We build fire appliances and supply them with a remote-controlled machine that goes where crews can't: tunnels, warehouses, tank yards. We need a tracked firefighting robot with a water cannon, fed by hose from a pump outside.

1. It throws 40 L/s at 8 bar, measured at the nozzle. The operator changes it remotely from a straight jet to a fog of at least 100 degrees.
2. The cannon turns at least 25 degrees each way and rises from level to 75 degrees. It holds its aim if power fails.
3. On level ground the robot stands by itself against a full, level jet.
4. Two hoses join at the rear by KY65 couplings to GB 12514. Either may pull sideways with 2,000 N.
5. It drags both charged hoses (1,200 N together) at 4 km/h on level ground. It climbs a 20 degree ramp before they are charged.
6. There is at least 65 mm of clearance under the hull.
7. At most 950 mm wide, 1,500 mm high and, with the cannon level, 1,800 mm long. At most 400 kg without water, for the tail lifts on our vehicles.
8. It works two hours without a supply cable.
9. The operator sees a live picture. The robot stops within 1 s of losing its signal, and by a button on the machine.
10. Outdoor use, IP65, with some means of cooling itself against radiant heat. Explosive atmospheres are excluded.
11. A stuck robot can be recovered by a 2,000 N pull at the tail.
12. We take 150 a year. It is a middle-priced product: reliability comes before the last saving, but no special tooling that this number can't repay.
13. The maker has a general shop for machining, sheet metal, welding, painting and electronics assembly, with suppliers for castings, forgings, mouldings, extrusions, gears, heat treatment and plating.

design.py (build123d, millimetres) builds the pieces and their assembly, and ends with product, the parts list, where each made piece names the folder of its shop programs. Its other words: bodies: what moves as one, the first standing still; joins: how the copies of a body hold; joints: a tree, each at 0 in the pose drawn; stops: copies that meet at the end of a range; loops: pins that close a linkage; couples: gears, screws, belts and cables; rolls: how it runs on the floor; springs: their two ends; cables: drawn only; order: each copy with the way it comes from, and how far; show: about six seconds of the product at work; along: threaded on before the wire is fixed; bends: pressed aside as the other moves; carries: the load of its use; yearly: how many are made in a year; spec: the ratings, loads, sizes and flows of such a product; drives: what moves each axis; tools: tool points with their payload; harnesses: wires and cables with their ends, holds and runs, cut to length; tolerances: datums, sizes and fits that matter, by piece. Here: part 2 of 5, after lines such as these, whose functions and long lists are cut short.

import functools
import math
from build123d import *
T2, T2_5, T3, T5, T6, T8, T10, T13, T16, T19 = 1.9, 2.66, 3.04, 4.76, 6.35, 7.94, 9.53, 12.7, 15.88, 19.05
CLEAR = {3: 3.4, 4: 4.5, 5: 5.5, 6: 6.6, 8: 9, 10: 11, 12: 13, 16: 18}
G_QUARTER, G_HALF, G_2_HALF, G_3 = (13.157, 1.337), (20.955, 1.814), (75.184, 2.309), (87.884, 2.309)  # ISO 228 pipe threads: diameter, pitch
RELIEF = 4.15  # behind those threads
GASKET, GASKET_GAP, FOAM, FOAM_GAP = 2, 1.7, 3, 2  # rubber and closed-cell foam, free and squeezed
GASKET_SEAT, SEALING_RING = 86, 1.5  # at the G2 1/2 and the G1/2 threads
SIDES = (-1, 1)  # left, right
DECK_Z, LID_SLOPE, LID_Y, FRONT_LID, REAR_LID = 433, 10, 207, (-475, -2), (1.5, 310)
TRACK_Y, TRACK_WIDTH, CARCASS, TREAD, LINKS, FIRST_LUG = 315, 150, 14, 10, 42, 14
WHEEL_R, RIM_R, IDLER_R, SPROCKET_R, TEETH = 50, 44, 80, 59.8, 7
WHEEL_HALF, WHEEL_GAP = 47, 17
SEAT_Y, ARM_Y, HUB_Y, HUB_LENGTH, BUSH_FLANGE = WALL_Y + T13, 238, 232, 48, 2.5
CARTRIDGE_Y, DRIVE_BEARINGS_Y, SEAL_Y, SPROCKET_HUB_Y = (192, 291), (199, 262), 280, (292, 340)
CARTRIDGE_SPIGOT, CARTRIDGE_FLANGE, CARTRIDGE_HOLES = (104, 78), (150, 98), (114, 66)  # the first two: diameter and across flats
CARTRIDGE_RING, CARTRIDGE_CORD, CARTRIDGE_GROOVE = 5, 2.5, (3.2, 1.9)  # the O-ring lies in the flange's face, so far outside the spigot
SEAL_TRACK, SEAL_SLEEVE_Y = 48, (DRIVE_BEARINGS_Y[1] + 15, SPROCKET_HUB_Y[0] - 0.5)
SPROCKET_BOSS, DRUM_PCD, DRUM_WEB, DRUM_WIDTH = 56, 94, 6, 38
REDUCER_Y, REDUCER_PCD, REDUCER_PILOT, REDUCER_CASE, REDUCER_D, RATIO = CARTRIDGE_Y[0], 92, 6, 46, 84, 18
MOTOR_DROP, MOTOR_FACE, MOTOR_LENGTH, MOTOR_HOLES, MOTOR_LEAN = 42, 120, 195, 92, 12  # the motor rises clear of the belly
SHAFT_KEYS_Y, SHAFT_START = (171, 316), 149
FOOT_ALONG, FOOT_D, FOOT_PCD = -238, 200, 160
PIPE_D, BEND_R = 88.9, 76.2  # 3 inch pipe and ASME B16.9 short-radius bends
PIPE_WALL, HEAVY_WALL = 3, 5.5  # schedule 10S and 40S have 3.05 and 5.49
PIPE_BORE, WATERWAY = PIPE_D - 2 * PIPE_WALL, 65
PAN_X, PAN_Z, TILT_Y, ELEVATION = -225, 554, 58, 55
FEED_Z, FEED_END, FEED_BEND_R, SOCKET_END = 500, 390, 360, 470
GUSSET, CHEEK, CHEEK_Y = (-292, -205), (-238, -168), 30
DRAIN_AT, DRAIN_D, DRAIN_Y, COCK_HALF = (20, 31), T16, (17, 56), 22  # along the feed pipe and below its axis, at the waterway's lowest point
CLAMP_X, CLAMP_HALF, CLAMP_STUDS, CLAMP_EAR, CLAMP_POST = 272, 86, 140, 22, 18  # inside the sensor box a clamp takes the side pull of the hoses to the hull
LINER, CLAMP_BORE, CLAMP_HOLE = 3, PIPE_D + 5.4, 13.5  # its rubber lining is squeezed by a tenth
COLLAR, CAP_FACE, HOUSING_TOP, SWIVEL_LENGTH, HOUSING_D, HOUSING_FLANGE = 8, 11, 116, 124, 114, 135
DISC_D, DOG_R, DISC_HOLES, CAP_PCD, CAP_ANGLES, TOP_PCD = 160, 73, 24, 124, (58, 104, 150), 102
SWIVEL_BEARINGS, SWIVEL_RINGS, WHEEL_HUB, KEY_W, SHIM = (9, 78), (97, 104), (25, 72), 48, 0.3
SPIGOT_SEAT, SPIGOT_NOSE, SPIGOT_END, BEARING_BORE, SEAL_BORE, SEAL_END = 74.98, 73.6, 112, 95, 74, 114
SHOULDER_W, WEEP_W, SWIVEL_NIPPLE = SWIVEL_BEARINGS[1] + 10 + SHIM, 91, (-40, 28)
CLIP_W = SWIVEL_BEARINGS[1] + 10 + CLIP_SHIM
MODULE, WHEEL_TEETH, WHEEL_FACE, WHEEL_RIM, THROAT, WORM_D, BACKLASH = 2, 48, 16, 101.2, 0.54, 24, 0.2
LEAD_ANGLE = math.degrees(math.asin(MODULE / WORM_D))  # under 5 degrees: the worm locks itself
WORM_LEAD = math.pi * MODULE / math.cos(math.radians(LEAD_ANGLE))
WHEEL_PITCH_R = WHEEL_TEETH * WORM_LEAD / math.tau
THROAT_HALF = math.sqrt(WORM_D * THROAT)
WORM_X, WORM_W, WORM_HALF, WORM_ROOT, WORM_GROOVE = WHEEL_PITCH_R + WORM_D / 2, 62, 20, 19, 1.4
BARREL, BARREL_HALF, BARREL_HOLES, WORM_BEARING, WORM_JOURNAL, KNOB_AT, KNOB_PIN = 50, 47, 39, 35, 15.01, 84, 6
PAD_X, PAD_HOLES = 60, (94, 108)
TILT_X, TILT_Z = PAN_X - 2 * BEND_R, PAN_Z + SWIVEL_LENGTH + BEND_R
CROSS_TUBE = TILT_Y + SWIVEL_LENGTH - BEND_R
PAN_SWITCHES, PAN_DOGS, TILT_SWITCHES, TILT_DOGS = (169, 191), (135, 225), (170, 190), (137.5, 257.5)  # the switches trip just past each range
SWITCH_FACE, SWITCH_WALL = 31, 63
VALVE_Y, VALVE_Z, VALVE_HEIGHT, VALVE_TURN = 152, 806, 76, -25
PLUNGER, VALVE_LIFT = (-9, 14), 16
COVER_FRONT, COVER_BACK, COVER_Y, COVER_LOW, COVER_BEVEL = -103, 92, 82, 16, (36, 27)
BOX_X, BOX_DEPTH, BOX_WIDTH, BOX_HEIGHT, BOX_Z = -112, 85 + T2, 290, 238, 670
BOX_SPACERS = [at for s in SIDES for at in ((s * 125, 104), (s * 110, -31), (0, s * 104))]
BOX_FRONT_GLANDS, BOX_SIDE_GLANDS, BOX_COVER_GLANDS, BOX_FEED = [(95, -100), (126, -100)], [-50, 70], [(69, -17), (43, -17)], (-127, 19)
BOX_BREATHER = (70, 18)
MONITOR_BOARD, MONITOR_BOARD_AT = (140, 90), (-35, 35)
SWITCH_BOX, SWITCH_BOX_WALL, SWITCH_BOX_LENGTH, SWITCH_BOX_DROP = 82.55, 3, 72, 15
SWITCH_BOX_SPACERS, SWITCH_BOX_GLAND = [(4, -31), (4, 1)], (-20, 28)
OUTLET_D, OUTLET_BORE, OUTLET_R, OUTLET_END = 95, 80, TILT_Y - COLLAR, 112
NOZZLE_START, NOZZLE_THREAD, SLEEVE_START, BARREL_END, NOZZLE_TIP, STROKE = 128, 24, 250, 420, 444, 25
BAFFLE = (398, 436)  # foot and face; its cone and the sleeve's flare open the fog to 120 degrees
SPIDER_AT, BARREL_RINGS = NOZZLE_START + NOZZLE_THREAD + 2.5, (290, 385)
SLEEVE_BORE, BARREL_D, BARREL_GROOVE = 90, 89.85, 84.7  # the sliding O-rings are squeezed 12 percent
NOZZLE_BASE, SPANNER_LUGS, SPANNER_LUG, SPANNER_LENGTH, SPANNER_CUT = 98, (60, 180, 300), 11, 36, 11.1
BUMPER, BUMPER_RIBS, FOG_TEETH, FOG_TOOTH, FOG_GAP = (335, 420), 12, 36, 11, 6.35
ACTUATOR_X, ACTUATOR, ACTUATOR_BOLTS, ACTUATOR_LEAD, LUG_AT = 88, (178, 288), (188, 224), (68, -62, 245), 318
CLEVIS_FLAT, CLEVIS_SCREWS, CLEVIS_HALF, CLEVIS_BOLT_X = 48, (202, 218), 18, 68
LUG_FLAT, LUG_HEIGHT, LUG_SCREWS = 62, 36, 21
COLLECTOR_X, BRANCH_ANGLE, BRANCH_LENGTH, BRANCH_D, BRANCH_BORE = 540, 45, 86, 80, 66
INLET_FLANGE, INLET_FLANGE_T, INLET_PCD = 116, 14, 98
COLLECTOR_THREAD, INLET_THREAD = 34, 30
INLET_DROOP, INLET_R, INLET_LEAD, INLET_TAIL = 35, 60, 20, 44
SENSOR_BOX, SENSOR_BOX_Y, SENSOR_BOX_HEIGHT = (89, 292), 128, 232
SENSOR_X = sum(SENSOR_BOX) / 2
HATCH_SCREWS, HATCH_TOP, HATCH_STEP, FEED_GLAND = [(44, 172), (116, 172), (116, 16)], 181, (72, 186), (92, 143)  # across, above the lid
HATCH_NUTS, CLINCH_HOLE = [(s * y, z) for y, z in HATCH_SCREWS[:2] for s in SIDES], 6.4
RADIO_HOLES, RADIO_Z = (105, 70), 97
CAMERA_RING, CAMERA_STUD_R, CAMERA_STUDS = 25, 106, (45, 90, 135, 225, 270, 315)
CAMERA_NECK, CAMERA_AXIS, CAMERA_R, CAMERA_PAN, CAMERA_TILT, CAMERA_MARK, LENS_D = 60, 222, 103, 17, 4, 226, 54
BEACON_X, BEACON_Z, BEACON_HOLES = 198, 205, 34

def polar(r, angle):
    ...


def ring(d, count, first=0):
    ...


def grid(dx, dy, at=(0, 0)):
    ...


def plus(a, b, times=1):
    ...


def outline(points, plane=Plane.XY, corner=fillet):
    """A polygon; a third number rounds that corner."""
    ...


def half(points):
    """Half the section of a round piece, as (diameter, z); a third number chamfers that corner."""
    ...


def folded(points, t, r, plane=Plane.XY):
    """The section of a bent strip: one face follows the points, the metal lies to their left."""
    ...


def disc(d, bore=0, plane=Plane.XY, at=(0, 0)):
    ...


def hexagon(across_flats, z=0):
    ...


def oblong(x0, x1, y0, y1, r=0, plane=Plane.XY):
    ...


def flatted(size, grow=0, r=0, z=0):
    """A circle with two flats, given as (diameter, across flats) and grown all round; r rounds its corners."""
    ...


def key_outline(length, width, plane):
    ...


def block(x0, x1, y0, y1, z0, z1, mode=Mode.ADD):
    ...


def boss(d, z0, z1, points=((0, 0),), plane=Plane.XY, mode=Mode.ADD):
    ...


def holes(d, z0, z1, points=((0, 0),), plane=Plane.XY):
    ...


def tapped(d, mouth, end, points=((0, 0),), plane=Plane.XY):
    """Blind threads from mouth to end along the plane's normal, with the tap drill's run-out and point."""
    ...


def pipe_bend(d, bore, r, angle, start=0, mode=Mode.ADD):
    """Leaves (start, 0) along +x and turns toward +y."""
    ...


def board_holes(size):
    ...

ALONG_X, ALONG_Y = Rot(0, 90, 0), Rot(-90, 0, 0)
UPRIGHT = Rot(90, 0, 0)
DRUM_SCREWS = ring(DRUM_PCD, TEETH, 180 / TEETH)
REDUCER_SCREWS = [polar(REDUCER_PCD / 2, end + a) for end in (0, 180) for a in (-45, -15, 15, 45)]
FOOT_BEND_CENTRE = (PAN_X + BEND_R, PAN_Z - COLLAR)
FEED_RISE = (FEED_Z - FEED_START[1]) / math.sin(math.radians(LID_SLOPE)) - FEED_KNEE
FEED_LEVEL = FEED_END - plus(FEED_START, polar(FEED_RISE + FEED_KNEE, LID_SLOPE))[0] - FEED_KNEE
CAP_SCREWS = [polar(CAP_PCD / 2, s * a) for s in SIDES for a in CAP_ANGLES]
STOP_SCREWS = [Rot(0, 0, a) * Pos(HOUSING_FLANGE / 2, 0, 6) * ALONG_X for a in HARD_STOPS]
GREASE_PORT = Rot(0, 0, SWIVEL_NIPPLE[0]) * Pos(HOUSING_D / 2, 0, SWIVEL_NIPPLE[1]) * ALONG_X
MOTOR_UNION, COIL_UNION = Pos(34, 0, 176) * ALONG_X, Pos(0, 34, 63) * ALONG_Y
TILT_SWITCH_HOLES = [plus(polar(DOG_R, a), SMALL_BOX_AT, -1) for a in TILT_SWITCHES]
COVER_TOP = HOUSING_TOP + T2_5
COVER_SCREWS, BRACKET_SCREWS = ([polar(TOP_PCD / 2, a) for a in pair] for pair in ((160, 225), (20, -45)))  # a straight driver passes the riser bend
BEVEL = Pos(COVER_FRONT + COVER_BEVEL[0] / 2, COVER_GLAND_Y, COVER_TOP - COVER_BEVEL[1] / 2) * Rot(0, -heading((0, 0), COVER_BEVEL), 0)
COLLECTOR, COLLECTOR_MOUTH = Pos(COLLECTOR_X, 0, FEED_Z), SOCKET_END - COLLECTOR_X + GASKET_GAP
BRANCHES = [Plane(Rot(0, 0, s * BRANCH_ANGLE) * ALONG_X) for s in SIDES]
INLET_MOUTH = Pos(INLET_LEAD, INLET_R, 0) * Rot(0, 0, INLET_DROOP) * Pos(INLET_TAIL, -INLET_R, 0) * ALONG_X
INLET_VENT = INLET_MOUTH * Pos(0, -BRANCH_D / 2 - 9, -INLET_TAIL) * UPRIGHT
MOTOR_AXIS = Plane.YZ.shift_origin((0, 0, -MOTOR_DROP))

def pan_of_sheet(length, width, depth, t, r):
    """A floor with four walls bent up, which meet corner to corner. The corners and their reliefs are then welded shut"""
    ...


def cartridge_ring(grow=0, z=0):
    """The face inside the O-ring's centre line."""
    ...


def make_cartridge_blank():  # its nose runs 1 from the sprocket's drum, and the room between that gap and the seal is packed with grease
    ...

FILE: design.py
def make_cartridge():  # it alone carries the reducer, on the bore and the end face that are turned with the bearings' seat
    (start, end), (width, depth), reach = CARTRIDGE_Y, CARTRIDGE_GROOVE, CARTRIDGE_FLANGE[0]
    with BuildPart() as p:
        add(make_cartridge_blank())
        for s in SIDES:
            block(-reach, reach, s * CARTRIDGE_SPIGOT[1] / 2, s * reach, start, SEAT_Y, Mode.SUBTRACT)
            block(-reach, reach, s * CARTRIDGE_FLANGE[1] / 2, s * reach, start, end, Mode.SUBTRACT)
        extrude(cartridge_ring(width / 2, SEAT_Y) - cartridge_ring(-width / 2, SEAT_Y), depth, mode=Mode.SUBTRACT)
        holes(CLEAR[10], SEAT_Y, SEAT_Y + 10, grid(*CARTRIDGE_HOLES))
        holes(CLEAR[6], start, SEAT_Y + 10, REDUCER_SCREWS)
    return p.part


def make_seal_sleeve(stock=0):  # the lip's track: stainless, hardened and plunge-ground
    (start, end), bore, track = SEAL_SLEEVE_Y, 40 - 2 * stock, SEAL_TRACK + 2 * stock
    with BuildPart() as p:
        revolve(half([(bore, start), (track, start), (track, end - 2 - 2 * stock), (SEAL_TRACK - 2, end), (bore, end, 0.5 + stock)]))
    return p.part


def make_flamepath_sleeve():
    start, end = DRIVE_BEARINGS_Y[0] + 15, DRIVE_BEARINGS_Y[1]
    with BuildPart() as p:
        revolve(half([(60, start), (67.94, start, 0.5), (67.94, end, 0.5), (60, end), (60, end - 2), (46.3, end - 2, 0.5), (46.3, start + 2, 0.5), (60, start + 2)]))
    return p.part


def make_drive_shaft():
    inner, outer, seat, end = DRIVE_BEARINGS_Y[0], DRIVE_BEARINGS_Y[1], SPROCKET_HUB_Y[0], SPROCKET_HUB_Y[1] - 0.5
    with BuildPart() as p:
        revolve(half([(0, SHAFT_START), (34.95, SHAFT_START, 1), (34.95, inner - 2), (40.01, inner - 2, 1), (40.01, inner + 15), (46, inner + 15), (46, outer), (40.01, outer),
                      (40.01, SEAL_SLEEVE_Y[0] - 1), (39.94, SEAL_SLEEVE_Y[0]), (39.94, seat, 0.8), (34.95, seat), (34.95, end, 1), (0, end)]))
        tapped(12, end, end - 24)
        for y in SHAFT_KEYS_Y:
            extrude(key_outline(40, 10, Plane.YZ.shift_origin((0, 0, y)).offset(12.5)), 8, mode=Mode.SUBTRACT)  # DIN 6885, 10 x 8
    return p.part


def make_sprocket_drum():  # one on each side carries the track's band and holds its lugs in the teeth
    rim, end = 2 * SPROCKET_R, WHEEL_GAP + DRUM_WIDTH
    with BuildPart() as p:
        revolve(half([(SPROCKET_BOSS, WHEEL_GAP, 0.5), (rim, WHEEL_GAP, 3), (rim, end, 2), (rim - 12, end), (rim - 12, WHEEL_GAP + DRUM_WEB), (SPROCKET_BOSS, WHEEL_GAP + DRUM_WEB)]))
        holes(CLEAR[6], WHEEL_GAP, WHEEL_GAP + DRUM_WEB, DRUM_SCREWS)
    return p.part


def make_sprocket_blank():
    (start, end), hub, rim = SPROCKET_HUB_Y, SPROCKET_BOSS - 0.1, 2 * SPROCKET_R - 1
    inner, outer = (TRACK_Y + s * WHEEL_GAP for s in SIDES)
    with BuildPart() as p:
        revolve(half([(35, start, 0.5), (hub, start, 0.5), (hub, inner), (rim, inner), (rim, outer), (hub, outer), (hub, end, 0.5), (35, end, 0.5)]))
    return p.part


def sprocket_outline():
    """Gaps for the track's lugs, with rounded tips."""
    with BuildSketch() as sketch:
        Circle(SPROCKET_R - 0.5)
        with PolarLocations(SPROCKET_R - 7.5, TEETH):
            Trapezoid(37, 23, 65, rotation=90, mode=Mode.SUBTRACT)
        fillet(sketch.vertices(), 6)
    return sketch.sketch


def make_sprocket():  # its teeth are 4 wider than the lugs
    start, end = SPROCKET_HUB_Y
    with BuildPart() as p:
        add(make_sprocket_blank())
        extrude(sprocket_outline(), end, mode=Mode.INTERSECT)
        block(0, 20.8, -5, 5, start, end, Mode.SUBTRACT)
        for s in SIDES:
            tapped(6, TRACK_Y + s * WHEEL_GAP, TRACK_Y + s * (WHEEL_GAP - 12), DRUM_SCREWS)
    return p.part


def make_reducer_case():
    with BuildPart() as p:
        revolve(half([(46.2, -20), (60.2, -20), (60.2, -REDUCER_CASE), (REDUCER_D, -REDUCER_CASE), (REDUCER_D, 0), (67.94, 0), (67.94, REDUCER_PILOT, 1), (60, REDUCER_PILOT), (60, 0), (46.2, 0)]))
        extrude(flatted((CARTRIDGE_SPIGOT[0], REDUCER_D + 1)), -16)
        holes(46.2, -16, 0)
        holes(6, -13, 0, REDUCER_SCREWS)
    return p.part


def make_reducer_head():
    with BuildPart() as p:
        boss(REDUCER_D, -2 * MOTOR_DROP, 0)
        boss(80, -MOTOR_FACE, 0, plane=MOTOR_AXIS)
        extrude(oblong(-55, 55, -55, 55, 8, MOTOR_AXIS.offset(-MOTOR_FACE)), 18)
        holes(40.2, -70, 0)
        holes(32.2, 33 - MOTOR_FACE, -20.9, plane=MOTOR_AXIS)
        holes(28.2, -MOTOR_FACE, 33 - MOTOR_FACE, plane=MOTOR_AXIS)
        holes(70, -MOTOR_FACE, 4 - MOTOR_FACE, plane=MOTOR_AXIS)
        holes(8, -MOTOR_FACE, 18 - MOTOR_FACE, grid(MOTOR_HOLES, MOTOR_HOLES), MOTOR_AXIS)
    return p.part


def make_reducer_output():
    floor = SHAFT_START - REDUCER_Y - 1
    with BuildPart() as p:
        revolve(half([(0, -REDUCER_CASE - 69.9), (40, -REDUCER_CASE - 69.9), (40, 0.1 - REDUCER_CASE), (60, 0.1 - REDUCER_CASE), (60, -20.1), (46, -20.1), (46, 0), (35, 0, 1), (35, floor), (0, floor)]))
        block(0, 20.8, -5, 5, floor, 0, Mode.SUBTRACT)
    return p.part


def make_reducer_input():
    with BuildPart() as p:
        revolve(half([(0, 21 - MOTOR_FACE), (32, 21 - MOTOR_FACE), (32, -33.1), (28, -33.1), (28, -6), (19, -6), (19, -38), (0, -38)]))
        block(0, 12.3, -3, 3, -38, 0, Mode.SUBTRACT)
    return p.part


def make_drive_motor():
    with BuildPart() as p:
        extrude(oblong(-55, 55, -55, 55, 8), 10)
        revolve(half([(20, -3), (69.95, -3, 0.5), (69.95, 0), (104, 0), (104, 150), (96, 150), (96, MOTOR_LENGTH, 4), (0, MOTOR_LENGTH), (0, 126), (59, 126), (59, 24), (20, 24)]))
        holes(CLEAR[8], 0, 10, grid(MOTOR_HOLES, MOTOR_HOLES))
        extrude(disc(21, 19.1), 20)
    return p.part


def make_drive_rotor():
    with BuildPart() as p:
        revolve(half([(0, -35), (19, -35, 0.5), (19, 24.1), (58, 24.1), (58, 125.9), (0, 125.9)]))
        block(0, 12, -3, 3, -32, -8)
    return p.part


# ---------------------------------------------------------------- waterway
def make_foot_flange():
    with BuildPart() as p:
        extrude(disc(FOOT_D), T13)  # DN80: 200 across, four holes of 18 on 160
        holes(CLEAR[16], 0, T13, ring(FOOT_PCD, 4, 45))
    return p.part


def cradle(span, top, y):
    """A web that stands on the foot flange and carries the foot bend, its nearer face y from the middle."""
    on_flange = [(x, DECK_Z + x * math.tan(math.radians(LID_SLOPE)) + T13 / math.cos(math.radians(LID_SLOPE))) for x in span]
    extrude(outline([*on_flange, (span[1], top[1]), top]), T10)
    holes(2 * (BEND_R + math.sqrt(PIPE_D**2 / 4 - y**2)), 0, T10, [FOOT_BEND_CENTRE])


def make_foot_gusset():
    with BuildPart() as p:
        cradle(GUSSET, (-266, 500), 0)
    return p.part


def make_foot_cheek():
    with BuildPart() as p:
        cradle(CHEEK, (CHEEK[0], 464), CHEEK_Y - T10 / 2)
    return p.part


def make_weld_bend(angle):
    with BuildPart() as p:
        pipe_bend(PIPE_D, PIPE_BORE, BEND_R, angle)
    return p.part


def make_feed_pipe():
    with BuildPart() as p:
        extrude(disc(PIPE_D, PIPE_BORE, Plane.YZ), FEED_RISE)
        pipe_bend(PIPE_D, PIPE_BORE, FEED_BEND_R, LID_SLOPE, FEED_RISE)
        extrude(p.faces().filter_by(GeomType.PLANE).sort_by(Axis.X)[-1], FEED_LEVEL)
        holes(16, 0, PIPE_D, [DRAIN_AT])
    return p.part


def make_drain_nipple():
    start, (thread, _) = DRAIN_Y[0] - DRAIN_Y[1], G_QUARTER
    with BuildPart() as p:
        revolve(half([(7, start), (DRAIN_D, start), (DRAIN_D, 0), (11.2, 0), (11.2, 2), (thread, 2), (thread, 10, 1), (7, 10)]))
    return p.part


def make_drain_cock():
    with BuildPart() as p:
        extrude(Plane.YZ * hexagon(20), COCK_HALF, both=True)
        boss(18, 0, 15)
        holes(8, -COCK_HALF, COCK_HALF, plane=Plane.YZ)
        holes(G_QUARTER[0], -COCK_HALF, 12 - COCK_HALF, plane=Plane.YZ)
        holes(14.05, -7, 7)
        holes(10.05, 7, 15)
        block(-1.5, 10, -1.5, 10, 11, 15, Mode.SUBTRACT)  # quadrant for the handle's stop
    return p.part


def make_drain_cock_plug():
    with BuildPart() as p:
        boss(14, -7, 7)
        boss(10, 7, 16)
        block(0, 9, -1.5, 1.5, 11.5, 16)
        extrude(oblong(-4, 4, -16, 16, 3, Plane.XY.offset(16)), 10)
        holes(8, -7, 7, plane=Plane.XZ)
    return p.part


def make_clamp_post():
    with BuildPart() as p:
        extrude(disc(25.4, 12), CLAMP_POST)
    return p.part


def make_pipe_clamp():
    r = CLAMP_BORE / 2
    with BuildPart() as p:
        with BuildSketch() as sketch:
            Circle(r + 8)
            RectangleRounded(2 * CLAMP_HALF, 2 * CLAMP_EAR, 2)
            fillet(sketch.vertices().filter_by(lambda v: abs(v.X) < r + 8 and abs(v.Y) > 1), 6)
            Circle(r, mode=Mode.SUBTRACT)
            Rectangle(4 * CLAMP_HALF, CLAMP_HALF, align=(Align.CENTER, Align.MAX), mode=Mode.SUBTRACT)
        extrude(amount=T19 / 2, both=True)
        holes(CLAMP_HOLE, -CLAMP_EAR, 0, grid(CLAMP_STUDS, 0), Plane.XZ)
    return p.part


def make_clamp_liner():
    with BuildPart() as p:
        revolve(oblong(CLAMP_BORE / 2 - LINER, CLAMP_BORE / 2, -9, 9, plane=Plane.XZ), revolution_arc=180)
    return p.part


def make_feed_socket():
    start, (thread, _) = FEED_END - SOCKET_END, G_3
    with BuildPart() as p:
        revolve(half([(89.3, start - 14), (101.6, start - 14), (101.6, 0, 0.5), (84, 0), (84, RELIEF), (thread, RELIEF), (thread, 24, 1.5), (76, 24), (76, -8), (PIPE_BORE, -20),
                      (PIPE_BORE, start), (89.3, start)]))
    return p.part


def make_collector_skin():
    mouth, back = COLLECTOR_MOUTH, BRANCH_LENGTH - INLET_FLANGE_T
    with BuildPart() as p:
        revolve(ALONG_X * half([(0, mouth), (108, mouth), (108, mouth + COLLECTOR_THREAD + 1), (94, mouth + COLLECTOR_THREAD + 12), (94, 0), (0, 0)]), Axis.X)
        Sphere(49)
        for branch in BRANCHES:
            revolve(branch * half([(0, 0), (BRANCH_D, 0), (BRANCH_D, back - 2, 2), (INLET_FLANGE, back), (INLET_FLANGE, BRANCH_LENGTH), (0, BRANCH_LENGTH)]), Axis((0, 0, 0), branch.z_dir))
    return p.part


def make_collector_core():
    with BuildPart() as p:
        Sphere(42)
        boss(80, COLLECTOR_MOUTH, 0, plane=Plane.YZ)
        for branch in BRANCHES:
            boss(BRANCH_BORE, 0, BRANCH_LENGTH, plane=branch)
    return p.part


def make_collector():
    with BuildPart() as p:
        add(make_collector_skin())
        add(make_collector_core(), mode=Mode.SUBTRACT)
        holes(G_3[0], COLLECTOR_MOUTH, COLLECTOR_MOUTH + COLLECTOR_THREAD, plane=Plane.YZ)
        for branch in BRANCHES:
            holes(8, BRANCH_LENGTH - INLET_FLANGE_T - 2, BRANCH_LENGTH, ring(INLET_PCD, 4, 45), branch)
    return p.part


def make_inlet_core(d=BRANCH_BORE):
    with BuildPart() as p:
        boss(d, 0, INLET_LEAD, plane=Plane.YZ)
        pipe_bend(d, 0, INLET_R, INLET_DROOP, INLET_LEAD)
        boss(d, -INLET_TAIL, 0, plane=Plane(INLET_MOUTH))
    return p.part


def make_inlet_skin():
    mouth = Plane(INLET_MOUTH)
    with BuildPart() as p:
        boss(BRANCH_D, 0, INLET_LEAD, plane=Plane.YZ)
        pipe_bend(BRANCH_D, 0, INLET_R, INLET_DROOP, INLET_LEAD)
        revolve(mouth * half([(0, -INLET_TAIL), (BRANCH_D, -INLET_TAIL), (94, -34), (94, 0), (0, 0)]), Axis(mouth.origin, mouth.z_dir))
        revolve(ALONG_X * half([(0, 0), (INLET_FLANGE, 0), (INLET_FLANGE, INLET_FLANGE_T), (82, INLET_FLANGE_T), (82, 17), (78, 19), (0, 19)]), Axis.X)
        with Locations(INLET_VENT * Pos(0, 0, -12)):
            Sphere(13)
    return p.part


def make_inlet_elbow():
    with BuildPart() as p:
        add(make_inlet_skin())
        add(make_inlet_core(), mode=Mode.SUBTRACT)
        holes(G_2_HALF[0], -INLET_THREAD, 0, plane=Plane(INLET_MOUTH))
        holes(GASKET_SEAT, -GASKET_GAP, 0, plane=Plane(INLET_MOUTH))
        holes(CLEAR[8], 0, INLET_FLANGE_T, ring(INLET_PCD, 4, 45), Plane.YZ)
        holes(10, -20, 2, plane=Plane(INLET_VENT))
    return p.part


def make_inlet_gasket():
    with BuildPart() as p:
        extrude(disc(INLET_FLANGE, BRANCH_BORE), GASKET)
        holes(CLEAR[8], 0, GASKET, ring(INLET_PCD, 4, 45))
    return p.part


def make_collector_gasket():
    with BuildPart() as p:
        extrude(disc(100, 84), GASKET)  # stretched over the thread into its relief
    return p.part


def make_thread_gasket():  # under the shoulder of each G2 1/2 thread
    with BuildPart() as p:
        extrude(disc(GASKET_SEAT - 2, 75.2), GASKET)
    return p.part


def make_hose_coupling():
    with BuildPart() as p:
        revolve(half([(62, -20), (G_2_HALF[0], -20, 1.5), (G_2_HALF[0], 0), (90, 0), (90, 34), (98, 38), (98, 66, 2), (62, 66)]))
        for s in SIDES:
            extrude(oblong(*sorted((s * 44, s * 60)), -16, 16, 5, Plane.XY.offset(36)), 48)  # the claws of a GB 12514 KY65 coupling
    return p.part


def make_cross_tube():
    with BuildPart() as p:
        extrude(disc(PIPE_D, PIPE_D - 2 * HEAVY_WALL, Plane.XZ), -CROSS_TUBE)
        holes(22, 0, PIPE_D, [(0, VALVE_Y - BEND_R)])
    return p.part


def make_valve_nipple():
    seat, (thread, _) = TILT_Z + PIPE_D / 2 - VALVE_Z, G_HALF
    with BuildPart() as p:
        revolve(half([(12, seat - 4), (21.8, seat - 4, 0.5), (21.8, seat), (30, seat), (30, -SEALING_RING), (18.4, -SEALING_RING), (18.4, 1.5), (thread, 1.5), (thread, 14, 1.2), (12, 14)]))
    return p.part


def make_curtain_valve():
    middle = Plane.YZ.shift_origin((0, 0, VALVE_HEIGHT / 2))
    with BuildPart() as p:
        boss(36, 0, VALVE_HEIGHT)
        extrude(hexagon(38), 18)
        extrude(hexagon(38, VALVE_HEIGHT), -18)
        boss(42, -14, 24, plane=middle)
        boss(22, -30, 0, plane=middle)
        extrude(oblong(-25, 25, -25, 25, 8, middle.offset(22)), 12)
        boss(8, 34, 38, grid(38, 38), middle)
        boss(24, 34, 42, plane=middle)
        holes(15, -30, -28.5, plane=middle)
        holes(13, 0, VALVE_HEIGHT)
        holes(18, PLUNGER[0], PLUNGER[1] + VALVE_LIFT, plane=middle)
        holes(G_HALF[0], 0, 17)
        holes(G_HALF[0], VALVE_HEIGHT - 17, VALVE_HEIGHT)
    return p.part


def make_valve_plunger():
    with BuildPart() as p:
        boss(17.95, *PLUNGER)
    return p.part


def make_valve_coil():
    with BuildPart() as p:
        revolve(half([(0, 42), (48, 42, 2), (48, 84, 4), (14, 84), (14, 90), (0, 90)]))
        extrude(COIL_UNION * hexagon(17), -16)  # union for the conduit
    return p.part


def make_curtain_head():
    with BuildPart() as p:
        revolve(half([(13, -14), (G_HALF[0], -14), (G_HALF[0], 0), (50, 0, 2), (50, 26), (62, 26, 2), (62, 36, 2), (56, 36), (56, 112, 4), (44, 112), (44, 130), (70, 130, 3),
                      (70, 160, 3), (56, 160), (13, 140)]))
        holes(7, 130, 160, ring(73, 12))
    return p.part


# ---------------------------------------------------------------- swivels
def make_swivel_spigot(stock=0):  # stock: left on its two seats, which are ground when its bend and stop disc are welded on
    shoulder, clip, seat, nose = SWIVEL_BEARINGS[0], CLIP_W + 2.5, SPIGOT_SEAT + 2 * stock, SPIGOT_NOSE + 2 * stock
    grooves = [q for w in SWIVEL_RINGS for q in ((nose, w), (69.2, w), (69.2, w + 4.15), (nose, w + 4.15))]
    with BuildPart() as p:
        revolve(half([(78, -COLLAR), (88.5, -COLLAR), (88.5, 0), (80, 0), (80, shoulder), (74.4, shoulder), (74.4, shoulder + 2), (seat, shoulder + 2), (seat, clip - 2.65), (72, clip - 2.65),
                      (72, clip), (seat, clip), (seat, clip + 2.2), (nose, clip + 2.6), *grooves, (nose, SPIGOT_END, 1 + stock), (WATERWAY, SPIGOT_END), (WATERWAY, 8)]))
        extrude(key_outline(32, 8, Plane.YZ.shift_origin((0, 0, KEY_W)).offset(35)), 5, mode=Mode.SUBTRACT)
    return p.part


def make_stop_disc():
    with BuildPart() as p:
        extrude(disc(DISC_D, 88.8), T6)
        holes(5, 0, T6, ring(2 * DOG_R, DISC_HOLES))
    return p.part


def make_swivel_cap():
    seat = SWIVEL_BEARINGS[0]
    with BuildPart() as p:
        revolve(half([(91, 1), (HOUSING_FLANGE, 1, 0.5), (HOUSING_FLANGE, CAP_FACE), (102.94, CAP_FACE), (102.94, seat + 10, 0.8), (BEARING_BORE, seat + 10, 0.5), (BEARING_BORE, seat), (91, seat)]))
        holes(5, 1, CAP_FACE, CAP_SCREWS)
        for place in STOP_SCREWS:
            tapped(5, 0, -12, plane=Plane(place))
    return p.part


def make_housing_blank():
    """The outside of the swivel housing: drum, flange, weld neck, worm barrel and switch pad."""
    with BuildPart() as p:
        revolve(half([(0, CAP_FACE), (HOUSING_FLANGE, CAP_FACE), (HOUSING_FLANGE, CAP_FACE + 8), (HOUSING_D, CAP_FACE + 8), (HOUSING_D, HOUSING_TOP), (PIPE_D, HOUSING_TOP),
                      (PIPE_D, SWIVEL_LENGTH), (0, SWIVEL_LENGTH)]))
        extrude(outline([(0, WORM_W - BARREL / 2), (WORM_X + BARREL / 2, WORM_W - BARREL / 2, 4), (WORM_X + BARREL / 2, WORM_W + BARREL / 2, 4), (0, WORM_W + BARREL / 2)], Plane.XZ),
                BARREL_HALF, both=True)
        extrude(oblong(-9, 9, PAD_HOLES[0] - 7, PAD_HOLES[1] + 6, 4, Plane.YZ), -PAD_X)
    return p.part


def housing_bore(stock=0):
    """Stock is left in the bearing's seat and the seal bore, which are bored after welding."""
    seat, seal = BEARING_BORE - 2 * stock, SEAL_BORE - 2 * stock
    return [(104, CAP_FACE), (103, CAP_FACE + 0.5), (103, 76), (BEARING_BORE + 1, 76), (seat, 76.5 + stock), (seat, SHOULDER_W), (91, SHOULDER_W), (91, 94), (SEAL_BORE + 1.6, 94),
            (seal, 96 + 2.5 * stock), (seal, SEAL_END - 2.2 * stock), (PIPE_BORE, SWIVEL_LENGTH)]


def make_swivel_housing():
    with BuildPart() as p:
        add(make_housing_blank())
        revolve(half([(0, CAP_FACE), *housing_bore(), (0, SWIVEL_LENGTH)]), mode=Mode.SUBTRACT)
        holes(32, -BARREL_HALF, BARREL_HALF, [(WORM_X, WORM_W)], Plane.XZ)
        for s in SIDES:
            tapped(4, s * BARREL_HALF, s * (BARREL_HALF - 8), grid(BARREL_HOLES, BARREL_HOLES, (WORM_X, WORM_W)), Plane.XZ)
        holes(CLEAR[5], CAP_FACE, CAP_FACE + 8, CAP_SCREWS)
        tapped(5, HOUSING_TOP, HOUSING_TOP - 10, COVER_SCREWS + BRACKET_SCREWS)
        tapped(5, -PAD_X, 8.5 - PAD_X, [(0, w) for w in PAD_HOLES], Plane.YZ)
        holes(3, -HOUSING_D / 2, -40, [(0, WEEP_W)], Plane.XZ)  # what passes the O-rings weeps out before the bearings
        holes(6, -8, 0, plane=Plane(GREASE_PORT))
    return p.part


def wheel_teeth(z, turn, lift):
    """The worm wheel's involute outline, pressure angle 20 degrees, where the worm's thread stands off by lift."""
    pressure = math.atan(math.tan(math.radians(20)) / math.cos(math.radians(LEAD_ANGLE)))
    base, radii = WHEEL_PITCH_R * math.cos(pressure), [WHEEL_PITCH_R - 1.25 * MODULE + lift, WHEEL_PITCH_R + lift / 2, WHEEL_RIM / 2 + 0.1]
    involute = lambda a: math.tan(a) - a
    flank = [(r, math.degrees((WORM_LEAD / 2 - BACKLASH + 2 * lift * math.tan(pressure)) / (2 * WHEEL_PITCH_R) + involute(pressure) - involute(math.acos(base / r)))) for r in radii]
    step = 360 / WHEEL_TEETH
    with BuildSketch(Plane.XY.offset(z)) as sketch:
        with BuildLine():
            for k in range(WHEEL_TEETH):
                up, down = ([polar(r, turn + k * step + s * a) for r, a in flank] for s in SIDES)
                ThreePointArc(*up)
                Line(up[-1], down[-1])
                ThreePointArc(*down[::-1])
                Line(down[0], polar(radii[0], turn + (k + 1) * step - flank[0][1]))
        make_face()
    return sketch.sketch


def make_wheel_blank():
    (start, end), throat = WHEEL_HUB, WORM_D / 2 - MODULE
    low, high = (WORM_W + s * WHEEL_FACE / 2 for s in SIDES)
    with BuildPart() as p:
        revolve(half([(75.05, start, 0.5), (88, start), (88, low), (WHEEL_RIM, low), (WHEEL_RIM, high), (88, high), (88, end), (75.05, end)]))
        revolve(disc(2 * throat, 0, Plane.XZ, (WORM_X, WORM_W)), mode=Mode.SUBTRACT)
    return p.part


def make_worm_wheel():  # throated: its flanks follow the worm and bear on it along a line, 340 MPa at the 43 N m that lift the nozzle
    twist = math.degrees(math.tan(math.radians(LEAD_ANGLE)) / WHEEL_PITCH_R)
    sections = [wheel_teeth(WORM_W + z, z * twist, THROAT * bool(z)) for z in (-WHEEL_FACE / 2, -THROAT_HALF, 0, THROAT_HALF, WHEEL_FACE / 2)]
    with BuildPart() as p:
        for some in (sections[:2], sections[1:4], sections[3:]):
            loft(some)
        boss(88, *WHEEL_HUB)
        add(make_wheel_blank(), mode=Mode.INTERSECT)
        block(0, 40.2, -4, 4, *WHEEL_HUB, Mode.SUBTRACT)
    return p.part


def make_swivel_spacer():
    with BuildPart() as p:
        revolve(half([(75.2, 0), (81, 0), (81, 6), (75.2, 6)]))
    return p.part


def make_worm_blank(stock=0):  # stock: left on the journals, which are ground after hardening
    tip, seat, end, journal = WORM_D + 2 * MODULE, WORM_BEARING, -KNOB_AT - 18, WORM_JOURNAL + 2 * stock
    with BuildPart() as p:
        revolve(half([(0, end), (9.96, end, 0.5), (9.96, -seat - 9), (journal, -seat - 9, 0.5 + stock), (journal, -seat), (WORM_ROOT - 0.4, -seat), (WORM_ROOT - 0.4, -WORM_HALF),
                      (tip, -WORM_HALF, 2), (tip, WORM_HALF, 2), (WORM_ROOT - 0.4, WORM_HALF), (WORM_ROOT - 0.4, seat), (journal, seat), (journal, seat + 19, 0.5 + stock), (0, seat + 19)]))
    return p.part


def make_worm():  # single start, right hand
    root, depth = WORM_ROOT / 2, 5
    flare = WORM_GROOVE / 2 + depth * math.tan(math.radians(20))
    with BuildPart() as groove:
        with BuildLine() as turn:
            Helix(WORM_LEAD, WORM_LEAD, root)
        sweep(outline([(root, -WORM_GROOVE / 2), (root + depth, -flare), (root + depth, flare), (root, WORM_GROOVE / 2)], Plane.XZ), turn.line, is_frenet=True)
    with BuildPart() as p:
        add(make_worm_blank())
        for k in range(-4, 5):
            add(Pos(0, 0, (k - 0.5) * WORM_LEAD) * groove.part, mode=Mode.SUBTRACT)
        block(-2.5, 2.5, -8, 8, WORM_BEARING + 11, WORM_BEARING + 19, Mode.SUBTRACT)  # slot for the gearmotor's tang
        holes(3, -5, 5, [(0, -KNOB_AT - KNOB_PIN)], Plane.YZ)
    return p.part


def make_worm_cap():
    with BuildPart() as p:
        extrude(oblong(-24, 24, -24, 24, 4), 6)
        boss(31.9, -2.8, 0)
        holes(26, -2.8, 4.5)
        holes(10.4, 0, 6)
        holes(CLEAR[4], 0, 6, grid(BARREL_HOLES, BARREL_HOLES))
    return p.part


def make_gearmotor():
    with BuildPart() as p:
        extrude(oblong(-24, 24, -24, 24, 4), 6)
        revolve(half([(0, -2.8), (31.9, -2.8), (31.9, 6), (44, 6), (44, 34), (48, 38), (48, 196, 3), (0, 196)]))
        extrude(MOTOR_UNION * hexagon(17), -16)  # union for the conduit
        holes(26, -2.8, 8)
        holes(14.1, 8, 40)
        holes(CLEAR[4], 0, 6, grid(BARREL_HOLES, BARREL_HOLES))
    return p.part


def make_gearmotor_shaft():
    with BuildPart() as p:
        boss(14, 7.5, 39.9)
        block(-2.42, 2.42, -6, 6, -0.5, 8)
    return p.part


def make_hand_knob():
    with BuildPart() as p:
        revolve(half([(10, 0), (20, 0), (20, 12), (46, 14), (46, 28, 3), (0, 28), (0, 19), (10, 19)]))
        holes(12, 12, 28, ring(50, 7))
        holes(3, -10, 10, [(0, KNOB_PIN)], Plane.YZ)
    return p.part


def make_proximity_switch():
    with BuildPart() as p:
        revolve(half([(0, 0), (10.5, 0, 0.5), (10.5, 5), (12, 5), (12, 45), (0, 45)]))
    return p.part


def make_switch_bracket():
    with BuildPart() as p:
        extrude(oblong(-PAD_X - 26, -PAD_X - 1.5, -30, 30, 3, Plane.XY.offset(SWITCH_WALL)), T2)
        block(-PAD_X - 4.5, -PAD_X, -9.5, 9.5, SWITCH_WALL - 1, SWITCH_WALL + T2, Mode.SUBTRACT)  # bend relief
        extrude(folded([(-PAD_X - 26, SWITCH_WALL), (-PAD_X, SWITCH_WALL), (-PAD_X, PAD_HOLES[1] + 6)], T2, 2, Plane.XZ), 7.5, both=True)
        holes(12.3, SWITCH_WALL, SWITCH_WALL + T2, [polar(DOG_R, a) for a in PAN_SWITCHES])
        holes(CLEAR[5], -PAD_X - T2, -PAD_X, [(0, w) for w in PAD_HOLES], Plane.YZ)
    return p.part


# ---------------------------------------------------------------- red covers and boxes
def make_cover_top():
    with BuildPart() as p:
        extrude(folded([(-0.5, COVER_TOP), (COVER_FRONT + COVER_BEVEL[0], COVER_TOP), (COVER_FRONT, COVER_TOP - COVER_BEVEL[1]), (COVER_FRONT, COVER_LOW)], T2_5, 3, Plane.XZ),
                COVER_Y - T2, both=True)
        holes(PIPE_D + 2, HOUSING_TOP, COVER_TOP)
        holes(CLEAR[5], HOUSING_TOP, COVER_TOP, COVER_SCREWS)
        holes(20.5, -T2_5, 0, plane=Plane(BEVEL))
    return p.part


def make_cover_side():
    notch_x, notch_z = WORM_X - 30, WORM_W + 12
    with BuildPart() as p:
        extrude(outline([(COVER_FRONT, COVER_LOW), (-60, COVER_LOW), (-58, COVER_LOW + 10), (notch_x, COVER_LOW + 10), (notch_x, notch_z, 2), (COVER_BACK, notch_z), (COVER_BACK, COVER_TOP),
                         (COVER_FRONT + COVER_BEVEL[0], COVER_TOP, 3 + T2_5), (COVER_FRONT, COVER_TOP - COVER_BEVEL[1], 3 + T2_5)]), T2)
    return p.part


def make_cover_motor_side():
    with BuildPart() as p:
        add(make_cover_side())
        block(WORM_X - 30, COVER_BACK, 0, WORM_W + 28, 0, T2, Mode.SUBTRACT)
    return p.part


def make_box_bracket():
    back, y, top = BOX_X - PAN_X, COVER_Y - T2 - 0.5, HOUSING_TOP + 104
    with BuildPart() as p:
        extrude(folded([(-y, top), (-y, HOUSING_TOP), (y, HOUSING_TOP), (y, top)], T5, 6, Plane.YZ.offset(0.5)), back - 0.5)
        extrude(outline([(0, HOUSING_TOP + 20), (back - 20, top), (0, top)], Plane.XZ), y, both=True, mode=Mode.SUBTRACT)
        holes(PIPE_D + 2, HOUSING_TOP, HOUSING_TOP + T5)
        holes(CLEAR[5], HOUSING_TOP, HOUSING_TOP + T5, BRACKET_SCREWS)
    return p.part


def make_monitor_box():
    with BuildPart() as p:
        pan_of_sheet(BOX_WIDTH, BOX_HEIGHT, BOX_DEPTH - FOAM_GAP, T2, 2)
        holes(CLEAR[4], 0, T2, BOX_SPACERS)
        holes(5.4, 0, T2, [plus(MONITOR_BOARD_AT, h) for h in board_holes(MONITOR_BOARD)])
        holes(16.5, 0, T2, [BOX_FRONT_GLANDS[0], *BOX_COVER_GLANDS])
        holes(20.5, 0, T2, [BOX_FRONT_GLANDS[1]])
        holes(16.5, BOX_WIDTH / 2 - T2, BOX_WIDTH / 2, [(up, BOX_DEPTH / 2) for up in BOX_SIDE_GLANDS], Plane.YZ)
        holes(20.5, BOX_HEIGHT / 2 - T2, BOX_HEIGHT / 2, [BOX_FEED], Plane.XZ)
        holes(12.3, -BOX_HEIGHT / 2, T2 - BOX_HEIGHT / 2, [BOX_BREATHER], Plane.XZ)
    return p.part


def make_monitor_box_lid():
    with BuildPart() as p:
        extrude(oblong(-BOX_WIDTH / 2, BOX_WIDTH / 2, -BOX_HEIGHT / 2, BOX_HEIGHT / 2, 2), T2)
        holes(CLEAR[4], 0, T2, BOX_SPACERS)
    return p.part


def box_gasket(x, y, r, width):
    extrude(oblong(-x, x, -y, y, r), FOAM)
    extrude(oblong(width - x, x - width, width - y, y - width, 2), FOAM, mode=Mode.SUBTRACT)


def make_monitor_box_gasket():
    with BuildPart() as p:
        box_gasket(BOX_WIDTH / 2, BOX_HEIGHT / 2, 2, 9)
    return p.part


def make_switch_box_gasket():
    with BuildPart() as p:
        box_gasket(SWITCH_BOX / 2, SWITCH_BOX / 2, 4, 6)
    return p.part


def make_switch_box():
    out, inside = SWITCH_BOX / 2, SWITCH_BOX / 2 - SWITCH_BOX_WALL
    with BuildPart() as p:
        extrude(oblong(-out, out, -out, out, 4), SWITCH_BOX_LENGTH - FOAM_GAP)
        extrude(oblong(-inside, inside, -inside, inside, 1), SWITCH_BOX_LENGTH, mode=Mode.SUBTRACT)
        holes(CLEAR[5], inside, out, [(-SWITCH_BOX_DROP, w - SWITCH_WALL - T3) for w in PAD_HOLES], Plane.YZ)
        holes(20.5, -inside, -out, [SWITCH_BOX_GLAND], Plane.XZ)
        holes(20.5, -inside, -out, [(-12, 52)], Plane.YZ)
    return p.part

def make_switch_box_lid():
    with BuildPart() as p:
        extrude(oblong(-SWITCH_BOX / 2, SWITCH_BOX / 2, -SWITCH_BOX / 2, SWITCH_BOX / 2, 4), T3)
        holes(CLEAR[4], 0, T3, SWITCH_BOX_SPACERS)
    return p.part


def make_switch_box_floor():
    with BuildPart() as p:
        add(make_switch_box_lid())
        holes(12.5, 0, T3, TILT_SWITCH_HOLES)
    return p.part


def make_switch_plate(t=T5):
    with BuildPart() as p:
        extrude(oblong(-4, SWITCH_BOX / 2, -SWITCH_BOX_DROP - 25, 25 - SWITCH_BOX_DROP, 3), t)
        holes(CLEAR[4], 0, t, SWITCH_BOX_SPACERS)
        holes(12, 0, t, TILT_SWITCH_HOLES)
    return p.part


def make_switch_plate_gasket():
    return make_switch_plate(GASKET)


# ---------------------------------------------------------------- nozzle
def make_outlet_elbow(d=OUTLET_D, bore=OUTLET_BORE):
    with BuildPart() as p:
        pipe_bend(d, bore, OUTLET_R, 90)
        extrude(disc(d, bore, Plane.XZ.offset(-OUTLET_R), (OUTLET_R, 0)), OUTLET_R - OUTLET_END)
    return p.part


def make_outlet_nipple():
    (thread, _), end = G_2_HALF, NOZZLE_START + NOZZLE_THREAD
    with BuildPart() as p:
        revolve(half([(OUTLET_BORE, OUTLET_END), (OUTLET_D, OUTLET_END, 1), (OUTLET_D, NOZZLE_START), (71.5, NOZZLE_START), (71.5, NOZZLE_START + RELIEF), (thread, NOZZLE_START + RELIEF),
                      (thread, end, 1.5), (62, end), (62, NOZZLE_START - 2)]))
    return p.part


def make_nozzle_blank():
    seat, lugs = SPIDER_AT + T13, NOZZLE_START + SPANNER_LENGTH
    grooves = [q for s in BARREL_RINGS for q in ((BARREL_D, s), (BARREL_GROOVE, s), (BARREL_GROOVE, s + 4.15), (BARREL_D, s + 4.15))]
    with BuildPart() as p:
        revolve(half([(G_2_HALF[0], NOZZLE_START + GASKET_GAP), (GASKET_SEAT, NOZZLE_START + GASKET_GAP), (GASKET_SEAT, NOZZLE_START), (107, NOZZLE_START, 2), (107, lugs), (NOZZLE_BASE, lugs),
                      (NOZZLE_BASE, 194), (104, 194), (104, SLEEVE_START), (BARREL_D, SLEEVE_START), *grooves, (BARREL_D, BARREL_END, 1.5),
                      (82, BARREL_END), (WATERWAY, BARREL_END - 5.5), (WATERWAY, seat), (G_2_HALF[0], seat)]))
    return p.part


def make_nozzle_body():
    r = (NOZZLE_BASE + SPANNER_CUT) / 2
    with BuildPart() as p:
        add(make_nozzle_blank())
        with BuildSketch(Plane.XY.offset(NOZZLE_START)):  # three lugs stay, for a hose spanner
            for angle in SPANNER_LUGS:
                with BuildLine(mode=Mode.PRIVATE) as between:
                    CenterArc((0, 0), r, angle + SPANNER_LUG, 120 - 2 * SPANNER_LUG)
                SlotArc(between.edge(), SPANNER_CUT)
        extrude(amount=SPANNER_LENGTH, mode=Mode.SUBTRACT)
        block(CLEVIS_FLAT, 60, -30, 30, ACTUATOR[0] - 2, SLEEVE_START - 6, Mode.SUBTRACT)
        tapped(5, CLEVIS_FLAT, CLEVIS_FLAT - 10, [(0, s) for s in CLEVIS_SCREWS], Plane.YZ)
    return p.part


def make_nozzle_gasket():
    with BuildPart() as p:
        extrude(disc(72, 62), 3)
    return p.part


def make_spider():  # it holds the baffle against 4 kN of water pressure
    with BuildPart() as p:
        with BuildSketch():
            Circle(36)
            Circle(29.5, mode=Mode.SUBTRACT)
            Circle(11)
            with PolarLocations(20, 3):
                Rectangle(24, 6.5)
        extrude(amount=T13)
        holes(8.2, 0, T13)
    return p.part


def make_baffle_stem():
    start, end = SPIDER_AT + T13, BAFFLE[0]
    with BuildPart() as p:
        boss(15.875, start, end)
        tapped(8, start, start + 16)
        tapped(8, end, end - 16)
    return p.part


def make_baffle():
    start, face = BAFFLE
    with BuildPart() as p:
        revolve(half([(8.2, start), (26, start), (44, BARREL_END - 5), (80, BARREL_END + 5), (80, face, 2), (26, face), (26, face + 8, 1), (14, face + 8), (14, face), (8.2, face)]))  # the throat of 1080 mm2 passes 40 L/s at 8 bar
    return p.part


def make_sleeve_blank():
    with BuildPart() as p:
        revolve(half([(SLEEVE_BORE, SLEEVE_START, 1.5), (114, SLEEVE_START, 1), (114, 280), (128, 284), (128, BUMPER[1]), (148, BUMPER[1]), (148, NOZZLE_TIP - FOG_TOOTH), (143, NOZZLE_TIP),
                      (132, NOZZLE_TIP), (128, NOZZLE_TIP - FOG_TOOTH), (SLEEVE_BORE, BARREL_END + 2)]))
    return p.part


def make_nozzle_sleeve():
    with BuildPart() as p:
        add(make_sleeve_blank())
        with Locations((0, 0, NOZZLE_TIP)):
            with PolarLocations(68, FOG_TEETH):
                Box(24, FOG_GAP, 2 * FOG_TOOTH, mode=Mode.SUBTRACT)
        block(LUG_FLAT, 70, -20, 20, LUG_AT - 11, LUG_AT + 11, Mode.SUBTRACT)
        tapped(5, LUG_FLAT, LUG_FLAT - 10.5, grid(LUG_SCREWS, 0, (0, LUG_AT)), Plane.YZ)
    return p.part


def make_nozzle_bumper():
    length = BUMPER[1] - BUMPER[0]
    with BuildPart() as rib:
        extrude(oblong(65, 76, -12, 12, 2.5), 45, taper=1)
    with BuildPart() as p:
        revolve(half([(127.6, 0), (142, 0), (139, length, 2), (127.6, length)]))
        with PolarLocations(0, BUMPER_RIBS, 180 / BUMPER_RIBS):
            add(rib.part)
    return p.part


def make_sleeve_lug():
    eye = ACTUATOR_X - LUG_FLAT
    with BuildPart() as p:
        block(-T16 / 2, T16 / 2, -T16, T16, 0, LUG_HEIGHT)
        holes(CLEAR[6], -8, 8, [(0, eye)], Plane.YZ)
        holes(CLEAR[5], 0, LUG_HEIGHT, grid(0, LUG_SCREWS))
    return p.part


def make_actuator_clevis():
    y, top = CLEVIS_HALF + T3, CLEVIS_BOLT_X + 9
    with BuildPart() as p:
        extrude(folded([(top, y), (CLEVIS_FLAT, y), (CLEVIS_FLAT, -y), (top, -y)], T3, 3.5, Plane.XY.offset(ACTUATOR[0])), 55)
        holes(CLEAR[5], CLEVIS_FLAT, CLEVIS_FLAT + T3, [(0, s) for s in CLEVIS_SCREWS], Plane.YZ)
        holes(CLEAR[5], -y, y, [(CLEVIS_BOLT_X, s) for s in ACTUATOR_BOLTS], Plane.XZ)
    return p.part


def make_actuator():
    start, end = ACTUATOR
    with BuildPart() as p:
        extrude(oblong(60, 124, -CLEVIS_HALF, CLEVIS_HALF, 4, Plane.XY.offset(start)), 22)
        block(60, ACTUATOR_X, -CLEVIS_HALF, CLEVIS_HALF, start, start + 64)
        boss(34, start, end, [(ACTUATOR_X, 0)])
        can = Axis((102, 0, 0), (0, 0, 1))
        revolve(Pos(can.position) * outline([(0, start + 22), (20, start + 22), (20, end - 6, 6), (0, end - 6)], Plane.XZ), can)
        boss(43, start + 22, start + 28, [(can.position.X, 0)])  # rim of the motor's can
        for place, length in ((Pos(ACTUATOR_X, -24, ACTUATOR_LEAD[2]) * UPRIGHT, 6), (Pos(*ACTUATOR_LEAD) * ALONG_X, 9)):  # lock nut and union nut of the elbow
            extrude(place * hexagon(22), length)
        boss(18, 0, 9 - ACTUATOR_LEAD[1], [(ACTUATOR_X, ACTUATOR_LEAD[2])], Plane.XZ)
        boss(16, ACTUATOR_LEAD[0], ACTUATOR_X, [ACTUATOR_LEAD[1:]], Plane.YZ)  # elbow for the conduit
        holes(12.1, end - 70, end, [(ACTUATOR_X, 0)])
        holes(5.3, -CLEVIS_HALF, CLEVIS_HALF, [(CLEVIS_BOLT_X, s) for s in ACTUATOR_BOLTS], Plane.XZ)
    return p.part


def make_actuator_rod():
    tip = LUG_AT - T16 / 2
    with BuildPart() as p:
        boss(12, ACTUATOR[1] - 70, tip)
        holes(6, tip - 14, tip)
    return p.part


# ---------------------------------------------------------------- sensor box, camera, fittings
def make_sensor_hood():  # the far side is a plate of its own, since the brake can't fold so deep a channel
    y, top = SENSOR_BOX_Y, SENSOR_BOX_HEIGHT
    beacon = (BEACON_X - SENSOR_X, BEACON_Z)
    with BuildPart() as p:
        extrude(folded([(y, top), (-y, top), (-y, 0)], T3, 3.5, Plane.YZ), SENSOR_BOX[1] - SENSOR_X, both=True)
        holes(CLINCH_HOLE, top - T3, top, [polar(CAMERA_STUD_R, a) for a in CAMERA_STUDS])
        holes(50, top - T3, top)
        holes(CLEAR[4], -y, y, grid(*RADIO_HOLES, (0, RADIO_Z)), Plane.XZ)
        holes(CLEAR[4], 0, y, grid(BEACON_HOLES, 0, beacon), Plane.XZ)
        holes(16, 0, y, [beacon], Plane.XZ)
    return p.part


def make_sensor_side():
    with BuildPart() as p:
        extrude(oblong(*SENSOR_BOX, 0, SENSOR_BOX_HEIGHT - T3), T3)
        holes(CLEAR[4], 0, T3, grid(*RADIO_HOLES, (SENSOR_X, RADIO_Z)))
    return p.part


def make_sensor_wall():
    y, top, arch = SENSOR_BOX_Y - T3, SENSOR_BOX_HEIGHT - T3, 110
    with BuildPart() as p:
        extrude(outline([(-y, 0), (-104, 0), (-104, 30), (-arch, 40), (-arch, 163, 12), (arch, 163, 12), (arch, 40), (104, 30), (104, 0), (y, 0), (y, top, 3.5), (-y, top, 3.5)]), T3)
        holes(CLINCH_HOLE, 0, T3, HATCH_NUTS)
        holes(6, 0, T3, [(s * y, z) for y, z in HATCH_SCREWS[2:] for s in SIDES])
    return p.part


def make_hatch():
    edge, (step, top) = SENSOR_BOX_Y - 2, HATCH_STEP
    with BuildPart() as p:
        extrude(outline([(0.3, 0.5, 2), (edge, 0.5, 2), (edge, HATCH_TOP, 2), (step, HATCH_TOP, 1), (step, top, 2), (0.3, top, 2)]), T2)
        holes(PIPE_D + 12, 0, T2, [(0, FEED_Z - DECK_Z)])
        holes(6, 0, T2, HATCH_SCREWS)
    return p.part


def make_gland_hatch():
    with BuildPart() as p:
        add(make_hatch())
        holes(20.5, 0, T2, [FEED_GLAND])
    return p.part


def make_camera_ring():
    with BuildPart() as p:
        extrude(disc(192, 150), CAMERA_RING)
    return p.part


def make_camera_base():
    with BuildPart() as p:
        revolve(half([(0, 0), (230, 0), (230, 8, 1), (168, 8), (168, CAMERA_NECK), (60, CAMERA_NECK), (60, CAMERA_NECK + 25), (0, CAMERA_NECK + 25)]))
        holes(6, 0, 8, [polar(CAMERA_STUD_R, a) for a in CAMERA_STUDS])
        mark = Plane(Rot(0, 0, CAMERA_MARK) * Plane.YZ.location)
        extrude(key_outline(26, 3, mark.shift_origin((0, 0, 46)).offset(82)), 4, mode=Mode.SUBTRACT)
        holes(4, 81, 86, grid(6, 0, (0, 22)), mark)  # sunken screws
    return p.part


def make_camera_yoke():
    low, r = CAMERA_NECK - CAMERA_AXIS + 0.1, CAMERA_R + 1
    with BuildPart() as p:
        with BuildSketch(Plane.XZ):
            with BuildLine():
                Polyline((0, r), (0, low + 25), (30.05, low + 25), (30.05, low), (86, low))
                ThreePointArc((86, low), (99, low + 26), (r, low + 62))
                Line((r, low + 62), (r, 0))
                RadiusArc((r, 0), (0, r), -r)
            make_face()
        revolve()
        extrude(disc(2 * r + 2, 198, Plane.XY.offset(low + 30)), 0.8, mode=Mode.SUBTRACT)  # seam of the lower shell
        holes(6, 92, r, [(0, low + 24)], Plane(Rot(0, 0, CAMERA_MARK - CAMERA_PAN) * Plane.YZ.location))
        extrude(oblong(-68, 68, -CAMERA_R - 3, 200, 32, Plane.YZ), 120, both=True, mode=Mode.SUBTRACT)
        holes(134, 0, 130, plane=Plane((0, 0, -36), z_dir=(-1, 0, -0.14)))  # the fork is scooped out under the lens
        holes(30.1, -80.1, 80.1, plane=Plane.XZ)
        for s in SIDES:
            block(-60, 60, -s * 99, -s * 110, low, r, Mode.SUBTRACT)
            boss(56, s * 95, s * 101, plane=Plane.XZ)
            with BuildSketch(Plane.XZ.shift_origin((0, 0, -28)).offset(s * 90)):  # seam of the side cover
                SlotOverall(146, 80, rotation=90)
                SlotOverall(144.4, 78.4, rotation=90, mode=Mode.SUBTRACT)
            extrude(amount=s * 15, mode=Mode.SUBTRACT)
            holes(7, s * 72, s * 110, [(k * x, z) for x, z in ((42, 50), (54, 0), (54, -50)) for k in SIDES], Plane.XZ)
            holes(4, s * 93, s * 110, [(0, 38), (0, -92)], Plane.XZ)
    return p.part


def make_camera_ball():
    with BuildPart() as p:
        Sphere(CAMERA_R, rotation=(90, 0, 0))
        block(-110, 110, -67, 67, -110, 110, Mode.INTERSECT)
        boss(130, 0, 124)
        boss(30, -80, 80, plane=Plane.XZ)
        with BuildPart(mode=Mode.ADD):
            extrude(disc(133, 127, Plane.XY.offset(100)), 46)  # sun shade
            extrude(outline([(-70, 126), (-10, 126), (60, 147), (-70, 147)], Plane.XZ), 70, both=True, mode=Mode.SUBTRACT)
        boss(LENS_D + 14, 124, 127)  # bezel
        holes(LENS_D, 114, 127)
        holes(3, 125, 127, ring(LENS_D + 7, 4))
        holes(20, 119, 124, ring(96, 12, 15))  # infrared lamps
        boss(8, 124, 127, [(39, 0)])  # light sensor
        holes(4, 121, 124, ring(116, 6, 30))
    return p.part


def make_camera_window():
    with BuildPart() as p:
        boss(LENS_D, 114, 125)
    return p.part
